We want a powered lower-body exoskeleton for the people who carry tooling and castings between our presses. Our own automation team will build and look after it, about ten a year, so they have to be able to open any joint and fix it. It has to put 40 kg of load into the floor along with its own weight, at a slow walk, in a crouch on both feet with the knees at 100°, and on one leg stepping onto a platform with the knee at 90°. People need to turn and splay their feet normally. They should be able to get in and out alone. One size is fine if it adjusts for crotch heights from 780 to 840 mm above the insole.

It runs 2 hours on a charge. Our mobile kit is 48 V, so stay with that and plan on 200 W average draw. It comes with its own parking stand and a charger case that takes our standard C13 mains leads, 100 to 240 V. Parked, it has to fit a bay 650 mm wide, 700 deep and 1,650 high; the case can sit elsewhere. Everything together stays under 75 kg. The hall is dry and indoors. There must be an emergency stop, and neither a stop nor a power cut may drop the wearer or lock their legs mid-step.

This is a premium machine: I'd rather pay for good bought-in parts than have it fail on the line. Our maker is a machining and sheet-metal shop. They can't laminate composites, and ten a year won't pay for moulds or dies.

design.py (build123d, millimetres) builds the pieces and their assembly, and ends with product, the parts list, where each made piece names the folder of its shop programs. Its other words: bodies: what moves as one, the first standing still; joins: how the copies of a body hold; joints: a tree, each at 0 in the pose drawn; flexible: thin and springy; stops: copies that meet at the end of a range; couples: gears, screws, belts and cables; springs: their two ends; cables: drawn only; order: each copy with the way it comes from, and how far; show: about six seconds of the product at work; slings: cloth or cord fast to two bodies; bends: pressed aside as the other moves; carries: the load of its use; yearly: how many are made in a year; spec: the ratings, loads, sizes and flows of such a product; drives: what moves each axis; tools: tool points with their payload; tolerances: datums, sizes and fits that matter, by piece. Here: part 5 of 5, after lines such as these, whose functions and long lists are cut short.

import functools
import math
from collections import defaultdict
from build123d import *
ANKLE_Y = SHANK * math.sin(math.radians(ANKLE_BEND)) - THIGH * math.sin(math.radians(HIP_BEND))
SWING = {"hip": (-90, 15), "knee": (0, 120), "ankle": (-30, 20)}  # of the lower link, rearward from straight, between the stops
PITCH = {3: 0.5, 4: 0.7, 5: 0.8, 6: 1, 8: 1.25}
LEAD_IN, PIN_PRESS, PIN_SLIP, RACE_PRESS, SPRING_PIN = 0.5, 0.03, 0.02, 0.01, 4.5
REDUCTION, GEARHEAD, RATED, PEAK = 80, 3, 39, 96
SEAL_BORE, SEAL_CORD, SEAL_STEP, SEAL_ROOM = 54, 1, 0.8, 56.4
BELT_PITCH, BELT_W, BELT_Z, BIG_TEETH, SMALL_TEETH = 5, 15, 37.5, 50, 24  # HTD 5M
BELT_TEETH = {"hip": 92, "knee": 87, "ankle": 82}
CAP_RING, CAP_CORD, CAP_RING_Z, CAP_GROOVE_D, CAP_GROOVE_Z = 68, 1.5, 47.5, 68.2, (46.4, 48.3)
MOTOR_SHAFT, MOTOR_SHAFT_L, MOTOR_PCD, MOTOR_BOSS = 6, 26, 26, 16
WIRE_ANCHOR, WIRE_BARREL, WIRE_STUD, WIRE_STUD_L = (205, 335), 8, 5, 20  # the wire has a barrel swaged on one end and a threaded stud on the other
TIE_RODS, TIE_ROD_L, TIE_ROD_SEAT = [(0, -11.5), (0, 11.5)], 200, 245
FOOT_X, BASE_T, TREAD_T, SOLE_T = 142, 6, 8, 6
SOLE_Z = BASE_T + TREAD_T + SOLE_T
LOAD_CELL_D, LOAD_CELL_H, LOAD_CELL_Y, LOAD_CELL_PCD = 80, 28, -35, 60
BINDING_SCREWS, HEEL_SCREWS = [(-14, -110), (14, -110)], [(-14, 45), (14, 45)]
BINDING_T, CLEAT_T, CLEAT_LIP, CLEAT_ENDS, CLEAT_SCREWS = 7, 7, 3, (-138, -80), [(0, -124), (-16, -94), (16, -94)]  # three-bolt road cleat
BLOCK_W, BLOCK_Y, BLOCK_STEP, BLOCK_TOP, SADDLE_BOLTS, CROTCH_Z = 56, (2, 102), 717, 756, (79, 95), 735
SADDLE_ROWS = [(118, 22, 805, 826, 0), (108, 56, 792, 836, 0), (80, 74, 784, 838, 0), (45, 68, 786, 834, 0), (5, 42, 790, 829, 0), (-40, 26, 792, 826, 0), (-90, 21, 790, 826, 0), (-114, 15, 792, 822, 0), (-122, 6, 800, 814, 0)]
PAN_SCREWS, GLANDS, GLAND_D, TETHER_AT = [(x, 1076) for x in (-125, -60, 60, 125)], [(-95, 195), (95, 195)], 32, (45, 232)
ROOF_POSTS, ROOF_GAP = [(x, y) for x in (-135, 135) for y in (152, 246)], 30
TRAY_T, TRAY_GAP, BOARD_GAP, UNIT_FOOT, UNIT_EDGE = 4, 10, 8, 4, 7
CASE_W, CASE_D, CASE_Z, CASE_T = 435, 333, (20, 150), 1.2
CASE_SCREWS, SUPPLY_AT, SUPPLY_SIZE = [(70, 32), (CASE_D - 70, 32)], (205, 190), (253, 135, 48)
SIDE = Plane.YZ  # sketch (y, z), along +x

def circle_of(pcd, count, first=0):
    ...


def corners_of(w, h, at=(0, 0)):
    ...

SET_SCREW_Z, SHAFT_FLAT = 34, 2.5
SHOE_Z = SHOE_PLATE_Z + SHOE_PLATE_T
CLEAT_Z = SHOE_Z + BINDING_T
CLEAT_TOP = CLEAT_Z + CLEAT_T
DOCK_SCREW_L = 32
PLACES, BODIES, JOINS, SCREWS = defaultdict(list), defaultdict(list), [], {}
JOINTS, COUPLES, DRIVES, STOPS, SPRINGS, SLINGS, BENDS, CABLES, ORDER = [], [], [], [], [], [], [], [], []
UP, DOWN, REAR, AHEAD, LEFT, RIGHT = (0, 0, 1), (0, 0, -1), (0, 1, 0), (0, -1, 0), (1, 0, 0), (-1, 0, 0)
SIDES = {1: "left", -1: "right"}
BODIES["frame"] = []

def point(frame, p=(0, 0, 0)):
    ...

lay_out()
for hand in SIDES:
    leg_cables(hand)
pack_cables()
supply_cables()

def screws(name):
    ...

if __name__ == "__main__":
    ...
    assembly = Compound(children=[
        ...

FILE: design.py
        *screws("Button screw M3x8 with thread lock"),  # Button screw M3x8 with thread lock
        *screws("Button screw M3x10 with thread lock"),  # Button screw M3x10 with thread lock
        *screws("Button screw M4x6 with thread lock"),  # Button screw M4x6 with thread lock
        *screws("Button screw M4x8 with thread lock"),  # Button screw M4x8 with thread lock
        *screws("Button screw M4x10 with thread lock"),  # Button screw M4x10 with thread lock
        *screws("Button screw M4x16 with thread lock"),  # Button screw M4x16 with thread lock
        *screws("Button screw M4x35"),  # Button screw M4x35
        *screws("Button screw M5x10 with thread lock"),  # Button screw M5x10 with thread lock
        *screws("Button screw M5x12 black with thread lock"),  # Button screw M5x12 black with thread lock
        *screws("Button screw M5x16 black with thread lock"),  # Button screw M5x16 black with thread lock
        *screws("Button screw M5x16 with thread lock"),  # Button screw M5x16 with thread lock
        *screws("Button screw M5x20 with thread lock"),  # Button screw M5x20 with thread lock
        *screws("Button screw M5x25 black"),  # Button screw M5x25 black
        *screws("Button screw M5x35 black"),  # Button screw M5x35 black
        *screws("Button screw M6x12 black with thread lock"),  # Button screw M6x12 black with thread lock
        *screws("Button screw M6x12 with thread lock"),  # Button screw M6x12 with thread lock
        *screws("Button screw M6x25 with thread lock"),  # Button screw M6x25 with thread lock
        *screws("Button screw M6x25 black"),  # Button screw M6x25 black
        *screws("Button screw M6x30 black"),  # Button screw M6x30 black
    ])


# ======================================================================== the product
AL6061, AL7075, AL5052 = "aluminium 6061-T6", "aluminium 7075-T6", "aluminium 5052-H32"
BRIGHT, BLACK, GREY = "aluminium", "#1c1c1e paint", "#55575c paint"
REDUCER = f"strain wave reducer, size 20 high-torque cup set drilled for 8 x M5, {REDUCTION} to 1, 44 N m, {PEAK} N m repeated peak"
ROLLER = "crossed roller bearing 40 x 65 x 10, sealed, split outer ring, 10.6 kN"
MOTOR = f"brushless gear motor 32 mm, 48 V 200 W, 16000 rpm, 0.13 N m, {GEARHEAD} to 1 high-speed planetary gearhead, with encoder"
BINDING = "clipless cycling binding with three-bolt cleat, sprung jaw, twist release at 12 N m"
HINGE = "friction hinge 44 x 44, stainless, 2.2 N m"
STOP = "emergency stop button 22 mm, 32 mm head, twist release, 2 NC"
LINED = "mild steel strip with sintered bronze and PTFE lining"


def made(name, material, finish):
    return {"folder": name.lower().replace(" ", "_"), "material": material, "finish": finish}


def unit(name, material, finish, grams, thread_list=None):
    return {"bought": name, "material": material, "finish": finish, "grams": grams, **({"threads": thread_list} if thread_list else {})}


def threads(m, spots, a, b, plane=Plane.XY):
    return [{"male": False, "d": m, "pitch": PITCH[m], "from": point(plane.location, (x, y, a)), "to": point(plane.location, (x, y, b))} for x, y in spots]


def nose(d, pitch, a, b, male=True):
    return [{"male": male, "d": d, "pitch": pitch, "from": [0, 0, a], "to": [0, 0, b]}]


def belt(name):
    return {**unit(f"timing belt HTD 5M, 5 mm pitch, 15 wide, endless, {BELT_TEETH[name] * BELT_PITCH} long", "rubber", "black rubber", 22), "inside": "#8a4e2c rubber", "flexible": True}


def shoe(side):
    return unit(f"cycling shoe, {side}, with three-bolt sole", "leather", "#1b1b1c plastic", 380, threads(5, CLEAT_SCREWS, CLEAT_TOP, CLEAT_TOP + 10))


def spring_pin(length):
    return unit(f"slotted spring pin {SPRING_PIN} x {length}, ISO 8752", "spring steel", "blackened steel", round(0.08 * length, 1))


def standoff(length, stud):
    return unit(f"hexagon standoff M3 x {length}" + ", male and female" * bool(stud), "brass", "nickel", length / 6, threads(3, [(0, 0)], length, 1.5 if stud else 0) + (nose(3, 0.5, 0, -stud) if stud else []))


def stride(s, hip, knee, ankle):
    """One leg swings while the other stands."""
    return {f"{side} {name}": value * (k == s) for k, side in SIDES.items() for name, value in (("hip", hip), ("knee", knee), ("ankle", ankle))}


TIE = {**unit("cable tie 4.4 mm", "PA6", "black plastic", 1.2), "flexible": True}

product = {
    "name": "Powered lower-body exoskeleton",
    "yearly": 10,
    "pieces": {
        **{name: made(name, material, finish) for material, finish, names in [
            (AL6061, BRIGHT, ["Left hip housing", "Right hip housing", "Left knee housing", "Right knee housing", "Left ankle housing", "Right ankle housing", "Input cover", "Joint pulley",
                "Motor plate", "Back yoke", "Thigh tube", "Shank tube", "Spring tube", "Spring bracket", "Cover rib",
                "Arch guard", "Sole plate", "Shoe plate", "Heel block", "Pivot block", "Back plate", "Corner post",
                "Front tray", "Drive tray"]),
            (AL7075, BRIGHT, ["Left hip yoke", "Right hip yoke", "Left knee yoke", "Right knee yoke", "Ankle yoke", "Output hub", "Hip fork", "Thigh spindle", "Cross bar", "Bearing retainer", "Knee wheel",
                "Foot upright"]),
            ("alloy steel 42CrMo4", "steel", ["Input shaft", "Nut ring"]),
            ("acetal (POM)", "white plastic", ["Joint cap", "Spring piston"]),
            (AL6061, "white paint", ["Pulley cap"]),
            ("spring steel", "steel", ["Knee spring", "Inner knee spring"]),
            ("TPU", "black rubber", ["Roll spring"]),
            (AL5052, "white paint", ["Thigh cover"]),
            ("rubber", "black rubber", ["Tread", "Heel pad"]),
            ("rubber NBR", "black rubber", ["Stop pad"]),
            (AL6061, BLACK, ["Pelvis bow", "Left pelvis horn", "Right pelvis horn", "Spine head", "Spine", "Saddle block", "Back post", "Stand foot", "Stand collar",
                "Height ring", "Strap anchor"]),
            (AL5052, BLACK, ["Left saddle cheek", "Right saddle cheek", "Saddle plate", "Spine plate"]),
            ("fabric", "black fabric", ["Hip pad", "Shoulder strap", "Waist strap", "Crotch strap", "Harness front", "Lid stay"]),
            (AL5052, GREY, ["Pack front", "Left pack side", "Right pack side", "Pack pan", "Pack deck", "Pack roof", "Pack lid"]),
            ("FR4", "green plastic", ["Stop board", "Fuse board"]),
            ("mild steel S235", BLACK, ["Stand plate", "Outer post", "Inner post"]),
            ("steel DC01", BLACK, ["Supply tray", "Supply cover"]),
        ] for name in names},
        "Circular spline": unit(REDUCER, "cast iron", "grey steel", 130),
        "Flexspline": unit(REDUCER, "alloy steel", "bright steel", 56),
        "Wave generator": unit(REDUCER, "bearing steel", "bright steel", 84),
        "Output bearing outer ring": unit(ROLLER, "bearing steel", "ground steel", 93),
        "Output bearing inner ring": unit(ROLLER, "bearing steel", "ground steel", 67),
        "Input bearing outer ring": {"bought": "BEARING 6900"},
        "Input bearing inner ring": {"bought": "BEARING 6900"},
        "Reducer seal": {"bought": f"ORING {SEAL_BORE}x{SEAL_CORD}", "material": "rubber NBR"},
        "Cap ring": {"bought": f"ORING {CAP_RING}x{CAP_CORD}", "material": "rubber NBR"},
        "Bearing shim": unit("shim ring 40 x 50 x 0.3, DIN 988, chosen from a set in steps of 0.05", "steel", "steel", 1.7),
        "Bearing spacer": unit("precision spacer ring 10 x 13 x 1, ground", "steel", "steel", 0.4),
        "Key": unit("parallel key 3 x 3, DIN 6885, shortened to 5", "steel C45", "steel", 0.4),
        "End washer": unit("large washer M3 x 12", "steel", "zinc steel", 0.8),
        "Stop pin": unit("hardened dowel pin 8 x 16, ISO 8734", "bearing steel", "ground steel", 6.3),
        "Horn dowel": unit("hardened dowel pin 6 x 28, ISO 8734", "bearing steel", "ground steel", 6.2),
        "Foot dowel": unit("hardened dowel pin 5 x 24, ISO 8734", "bearing steel", "ground steel", 3.7),
        "Wheel dowel": unit("hardened dowel pin 5 x 20, ISO 8734", "bearing steel", "ground steel", 3.1),
        "Wire barrel": unit("swaged barrel end 8 x 10 for 3 mm wire rope", "stainless steel", "stainless steel", 3.5),
        "Wire stud": unit("swaged threaded terminal M5 for 3 mm wire rope", "stainless steel", "stainless steel", 9, nose(WIRE_STUD, PITCH[WIRE_STUD], 0, -WIRE_STUD_L)),
        "Tie screw": unit(f"extra long socket cap screw M6 x {TIE_ROD_L}, 12.9, as sold for stacked valves, with thread lock", "alloy steel 12.9", "blackened steel", 47, nose(6, 1, 24 - TIE_ROD_L, -TIE_ROD_L)),
        "Wire washer": {"bought": "ISO7089 M5"},
        "Wire nut": {"bought": "ISO7040 M5"},
        "Collar pin": spring_pin(50),
        "Thigh pin": spring_pin(40),
        "Shank pin": spring_pin(36),
        "Post stop pin": spring_pin(40),
        "Swivel pin": unit("hardened dowel pin 8 x 40, ISO 8734", "bearing steel", "ground steel", 16),
        "Sensor scale": {**unit("absolute magnetic scale tape 8 x 1, self-adhesive, with steel cover foil, 107 long", "stainless steel", "stainless steel", 4), "flexible": True},
        "Angle sensor": unit("absolute magnetic encoder, read head for scale tape, gap 0.1 to 0.7, 5 V", "aluminium", "aluminium", 7),
        "Motor gearhead": unit(MOTOR, "steel", "black steel", 170, threads(3, circle_of(MOTOR_PCD, 4, 45), 0, -6.5)),
        "Motor": unit(MOTOR, "steel", "bright steel", 320),
        "Motor encoder": unit(MOTOR, "PA6", "black plastic", 15),
        "Motor plug": unit(MOTOR, "PA6", "#e8e2cc plastic", 6),
        "Motor shaft": unit(MOTOR, "steel", "steel", 9),
        "Motor pulley": unit("timing pulley HTD 5M, 24 teeth, 15 mm belt, bore 6 H7", "aluminium 6061", "aluminium", 52, threads(3, [(0, SET_SCREW_Z)], 3, 13, SIDE)),
        "Hip belt": belt("hip"),
        "Knee belt": belt("knee"),
        "Ankle belt": belt("ankle"),
        "Motor tie": TIE,
        "Collar tie": TIE,
        "Thigh tie": TIE,
        "Shank tie": TIE,
        "Swivel bush": unit("wrapped bush 25 x 28 x 20", LINED, "tin-plated steel", 19),
        "Swivel thrust bush": unit("flanged composite bush 25 x 28 x 21.5, flange 35", LINED, "tin-plated steel", 24),
        "Hip bush": unit("flanged composite bush 12 x 14 x 12, flange 20", LINED, "tin-plated steel", 4.7),
        "Foot bush": unit("flanged composite bush 8 x 10 x 9.5, flange 15", LINED, "tin-plated steel", 2.7),
        "Hip pivot": unit("hardened and ground hinge pin 12 f7 x 98, with two circlip grooves", "bearing steel", "ground steel", 86),
        "Hip circlip": {**unit("external circlip 12 x 1, DIN 471", "spring steel", "blackened steel", 0.5), "flexible": True},
        "Foot pivot": unit("shoulder screw 8 x 12, M6, ISO 7379, 12.9, with thread lock", "alloy steel 12.9", "steel", 12, nose(6, 1, 0, -11)),
        "Force sensor": unit("six-axis force sensor 80 x 28, 2 kN, strain gauges", "stainless steel", "steel", 620, threads(5, circle_of(LOAD_CELL_PCD, 4, 45), 0, 8) + threads(5, circle_of(LOAD_CELL_PCD, 4, 45), LOAD_CELL_H, LOAD_CELL_H - 8)),
        "Left shoe": shoe("left"),
        "Right shoe": shoe("right"),
        "Cleat": unit(BINDING, "PA6", "#d9a520 plastic", 24),
        "Binding": unit(BINDING, "aluminium", "aluminium", 70, threads(5, BINDING_SCREWS, SHOE_Z, CLEAT_Z)),
        "Binding jaw": unit(BINDING, "steel", "black steel", 22),
        "Saddle": unit("bicycle saddle with rail clamp", "PP", "#1b1b1c plastic", 480, threads(6, [(0, y) for y in SADDLE_BOLTS], BLOCK_TOP, BLOCK_TOP + 13)),
        "Buckle socket": unit("side release buckle for 50 mm webbing, with ladder lock", "acetal (POM)", "#242426 plastic", 17),
        "Buckle plug": unit("side release buckle for 50 mm webbing, with ladder lock", "acetal (POM)", "#242426 plastic", 14),
        "Strap slider": unit("webbing slider 50 mm", "acetal (POM)", "black plastic", 7),
        "Strap spacer": unit("spacer 5.3 x 10 x 2", "aluminium 6061", "aluminium", 0.3),
        "Waist spacer": unit("spacer 5.3 x 10 x 6", "aluminium 6061", "aluminium", 0.9),
        "Hinge lid leaf": unit(HINGE, "stainless steel 304", "stainless steel", 14),
        "Hinge pan leaf": unit(HINGE, "stainless steel 304", "stainless steel", 14),
        "Battery": unit("lithium-ion battery 48 V 10 Ah, 13 cells, with protection board, thermistor, 40 A fuse and a one-way charge port for 5 A", "aluminium", "#2c4f8c plastic", 3300),
        "Computer": unit("embedded Linux computer with CAN and analogue inputs, 24 V 25 W", "aluminium", "aluminium", 1300),
        "Logic converter": unit("DC converter 48 V to 24 V, 75 W", "aluminium", "aluminium", 140),
        "Contactor": unit("DC contactor 48 V 50 A with mirror contact, coil 24 V 4 W", "aluminium", "black plastic", 190),
        "Sensor amplifier": unit("six-channel strain gauge amplifier, 24 V 2 W", "aluminium", "grey plastic", 90),
        "Servo drive": unit("brushless servo drive 48 V, 5 A, 15 A peak, CAN, with brake chopper, quick stop and safe torque off inputs, and a relay that puts the motor on an outside resistor when the torque or the supply is off", "aluminium", "#2a2a2e paint", 170),
        "Braking resistor": unit("braking resistor 10 ohm 100 W", "aluminium", "gold", 130),
        "Stop resistor": unit("aluminium-housed resistor bank, 3 x 15 ohm, 25 W and 500 J each", "aluminium", "gold", 95),
        "Mains supply": unit("enclosed CC/CV charger for 13 lithium-ion cells, 100-240 V to 54.6 V 5 A, 300 W, with fan and earth terminal", "aluminium", "aluminium", 1450, threads(4, corners_of(SUPPLY_SIZE[0] - 24, SUPPLY_SIZE[1] - 24), 0, 7)),
        "Fan": unit("fan 80 x 25, 24 V 2 W", "PBT-GF30", "black plastic", 80),
        "Fan nut": {"bought": "ISO10511 M4"},
        "Stop button": unit(STOP, "PA6", "black plastic", 14, nose(22, 1.5, -0.5, -13)),
        "Stop button head": unit(STOP, "PA6", "red plastic", 9),
        "Stop button nut": unit(STOP, "PA6", "grey plastic", 4, nose(22, 1.5, 0, -6, False)),
        "Stop button contacts": unit(STOP, "PA6", "grey plastic", 28),
        "Start button": unit("push button 16 mm, square, green, momentary, 24 V 1 A", "PC", "#1f9a55 plastic", 9, nose(16, 1, 0, -14)),
        "Main switch": unit("push-pull circuit breaker switch 16 mm, 60 V DC 5 A", "PA6 V0", "black plastic", 25, nose(16, 1, 0, -14)),
        "Mains lamp": unit("pilot lamp 16 mm, green LED, 100-240 V AC", "PC", "#1fb060 plastic", 9, nose(16, 1, 0, -14)),
        "Panel nut": unit("panel nut M16 x 1", "PA6", "black plastic", 1, nose(16, 1, 0, -4, False)),
        "Tether socket": unit("round flanged power inlet, 3 pins, 60 V 25 A", "zinc", "chrome", 45, nose(26, 1, 22, 12)),
        "Tether cap": unit("screw cap for the round power inlet", "aluminium", "chrome", 40, nose(26, 1, 12, 22, False)),
        "Supply socket": unit("round flanged power socket, 3 sleeves, 60 V 25 A", "zinc", "chrome", 48),
        "Mains inlet": unit("mains inlet IEC 60320 C14 with filter and fuse, 250 V 10 A", "PA6 V0", "black plastic", 50),
        "Breaker": unit("circuit breaker switch, 2 poles, 250 V 10 A", "PA6 V0", "#3a3a3c plastic", 130, threads(3, corners_of(22, 50), -CASE_T, -8)),
        "Cable gland": unit("cable gland M32 x 1.5 with a split insert for four cables", "PA6", "black plastic", 22, nose(GLAND_D, 1.5, 0, -10)),
        "Gland nut": unit("lock nut M32 x 1.5", "PA6", "black plastic", 5, nose(GLAND_D, 1.5, 0, 7, False)),
        "Case foot": unit("rubber foot 28 x 20 with steel washer", "rubber", "black rubber", 12),
        "Clamp knob": unit("wing knob M8 x 16 with a dog point", "PA6", "black plastic", 24, nose(8, 1.25, 0, 16)),
        "Dock knob": unit(f"star knob M8 x {DOCK_SCREW_L} with a dog point", "PA6", "black plastic", 22, nose(8, 1.25, 0, DOCK_SCREW_L)),
        "Height pin": unit("thumb screw M8 x 56 with a long head", "stainless steel", "blackened steel", 44, nose(8, 1.25, -43, -56)),
        "Tray standoff": standoff(TRAY_GAP, TRAY_T),
        "Board standoff": standoff(BOARD_GAP, TRAY_T),
        "Roof standoff": standoff(ROOF_GAP, 0),
        "Earth tag": unit("toothed ring terminal M4", "brass", "tin", 0.35),
        "Earth stud": {"bought": "STUD M4x10"},
        "Earth nut": {"bought": "ISO4032 M4"},
        "Clinch nut M3": {"bought": "CLINCH M3"},
        "Clinch nut M5": {"bought": "CLINCH M5"},
        **{name: {"bought": f"{standard} M{m}x{length}", "finish": "blackened steel" if "black" in name else "zinc steel"} for name, (standard, m, length) in SCREWS.items()},
        "Cap screw M5x30 with thread lock": {"bought": "ISO4762 M5x30 12.9", "material": "alloy steel 12.9", "finish": "blackened steel"},
    },
    "bodies": BODIES,
    "joins": JOINS,
    "joints": sorted(JOINTS, key=lambda j: next(k for k, part in enumerate(("frame", "hip", "top", "thigh", "shank", "foot")) if j["on"].endswith(part))),
    "stops": STOPS,
    "couples": COUPLES,
    "drives": DRIVES,
    "springs": SPRINGS,
    "slings": SLINGS,
    "bends": BENDS,
    # 48 V, 30 A: battery (charged at 5 A through the tether socket) - contactor - fuse board, 10 A a drive - six servo drives - one hybrid cable to each motor, its encoder and its joint's angle sensor.
    # 24 V, 3 A: battery - main switch with its 5 A trip - logic converter - stop board (stop and start buttons, the computer's enable line, contactor coil, fan), computer and the two sensor amplifiers, which feed the force sensors.
    # Start works only while the contactor's mirror contact shows it open. The stop board first charges the drives' capacitors through 10 ohm, then closes the contactor and frees the drives.
    # A stop, by the button or the computer's enable line, is of category 1. The run line drops at once, and the drives, which still follow the feet, ramp their help to nothing in 1 s.
    # About 1.5 s later two relays, each held by its own capacitor, let go: the one behind the button's first contact drops the contactor, the one behind its second the safe torque off line.
    # Without torque or supply each motor lies on 15 ohm of a stop resistor: 13 N m s/rad at the joint, 44 N m and 3 A at full speed, so that the wearer can still take a step.
    # The computer commands the drives over CAN; the braking resistor hangs on their chopper. Mains, 3.5 A at 100 V: inlet - breaker - charger and lamp; 54.6 V, 5 A to the case's socket.
    # Earth: inlet - its own screw in the tray; from a second screw one lead goes to the charger's earth terminal and one to the cover's stud.
    "cables": CABLES,
    "order": ORDER,
    "tolerances": {"together": [["Pelvis bow", "Left pelvis horn"], ["Pelvis bow", "Right pelvis horn"], ["Ankle yoke", "Foot upright"], ["Left knee yoke", "Knee wheel"], ["Right knee yoke", "Knee wheel"],
                                *([f"{side.title()} {name} housing", "Bearing retainer"] for side in SIDES.values() for name in SWING)]},
    "show": [{"move": stride(1, -55, 62, -6), "seconds": 1.3}, {"move": stride(1, -40, 12, 12), "seconds": 0.9}, {"move": stride(1, -22, 34, -10), "seconds": 0.5}, {"move": stride(1, 0, 0, 0), "seconds": 0.5},
             {"move": stride(-1, -55, 62, -6), "seconds": 1.3}, {"move": stride(-1, -40, 12, 12), "seconds": 0.9}, {"move": stride(-1, -22, 34, -10), "seconds": 0.5}, {"move": stride(-1, 0, 0, 0), "seconds": 0.5}],
    "tools": [{"on": "Saddle-1", "at": [0, SADDLE_ROWS[3][0], SADDLE_ROWS[3][3]], "payload_kg": 40}],  # the legs' 400 N reach the wearer here
    "carries": [{"on": ["Saddle-1"], "newtons": 700}],
    # grams: 38 kg for the robot, and an estimate of 19 kg for the stand and 7 kg for the supply case
    # loads: each drive's peak, and the floor's push on one sole when that leg bears the robot and its 40 kg
    "spec": {"grams": 64000, "volts": 48, "watts": 200, "run_hours": 2,
             "loads": [*({"joint": f"left {name}", "newton_metres": PEAK} for name in SWING), {"on": "Sole plate-1", "newtons": 765, "way": UP, "at": [FOOT_X, ANKLE_Y, SOLE_Z - SOLE_T]}]},
}
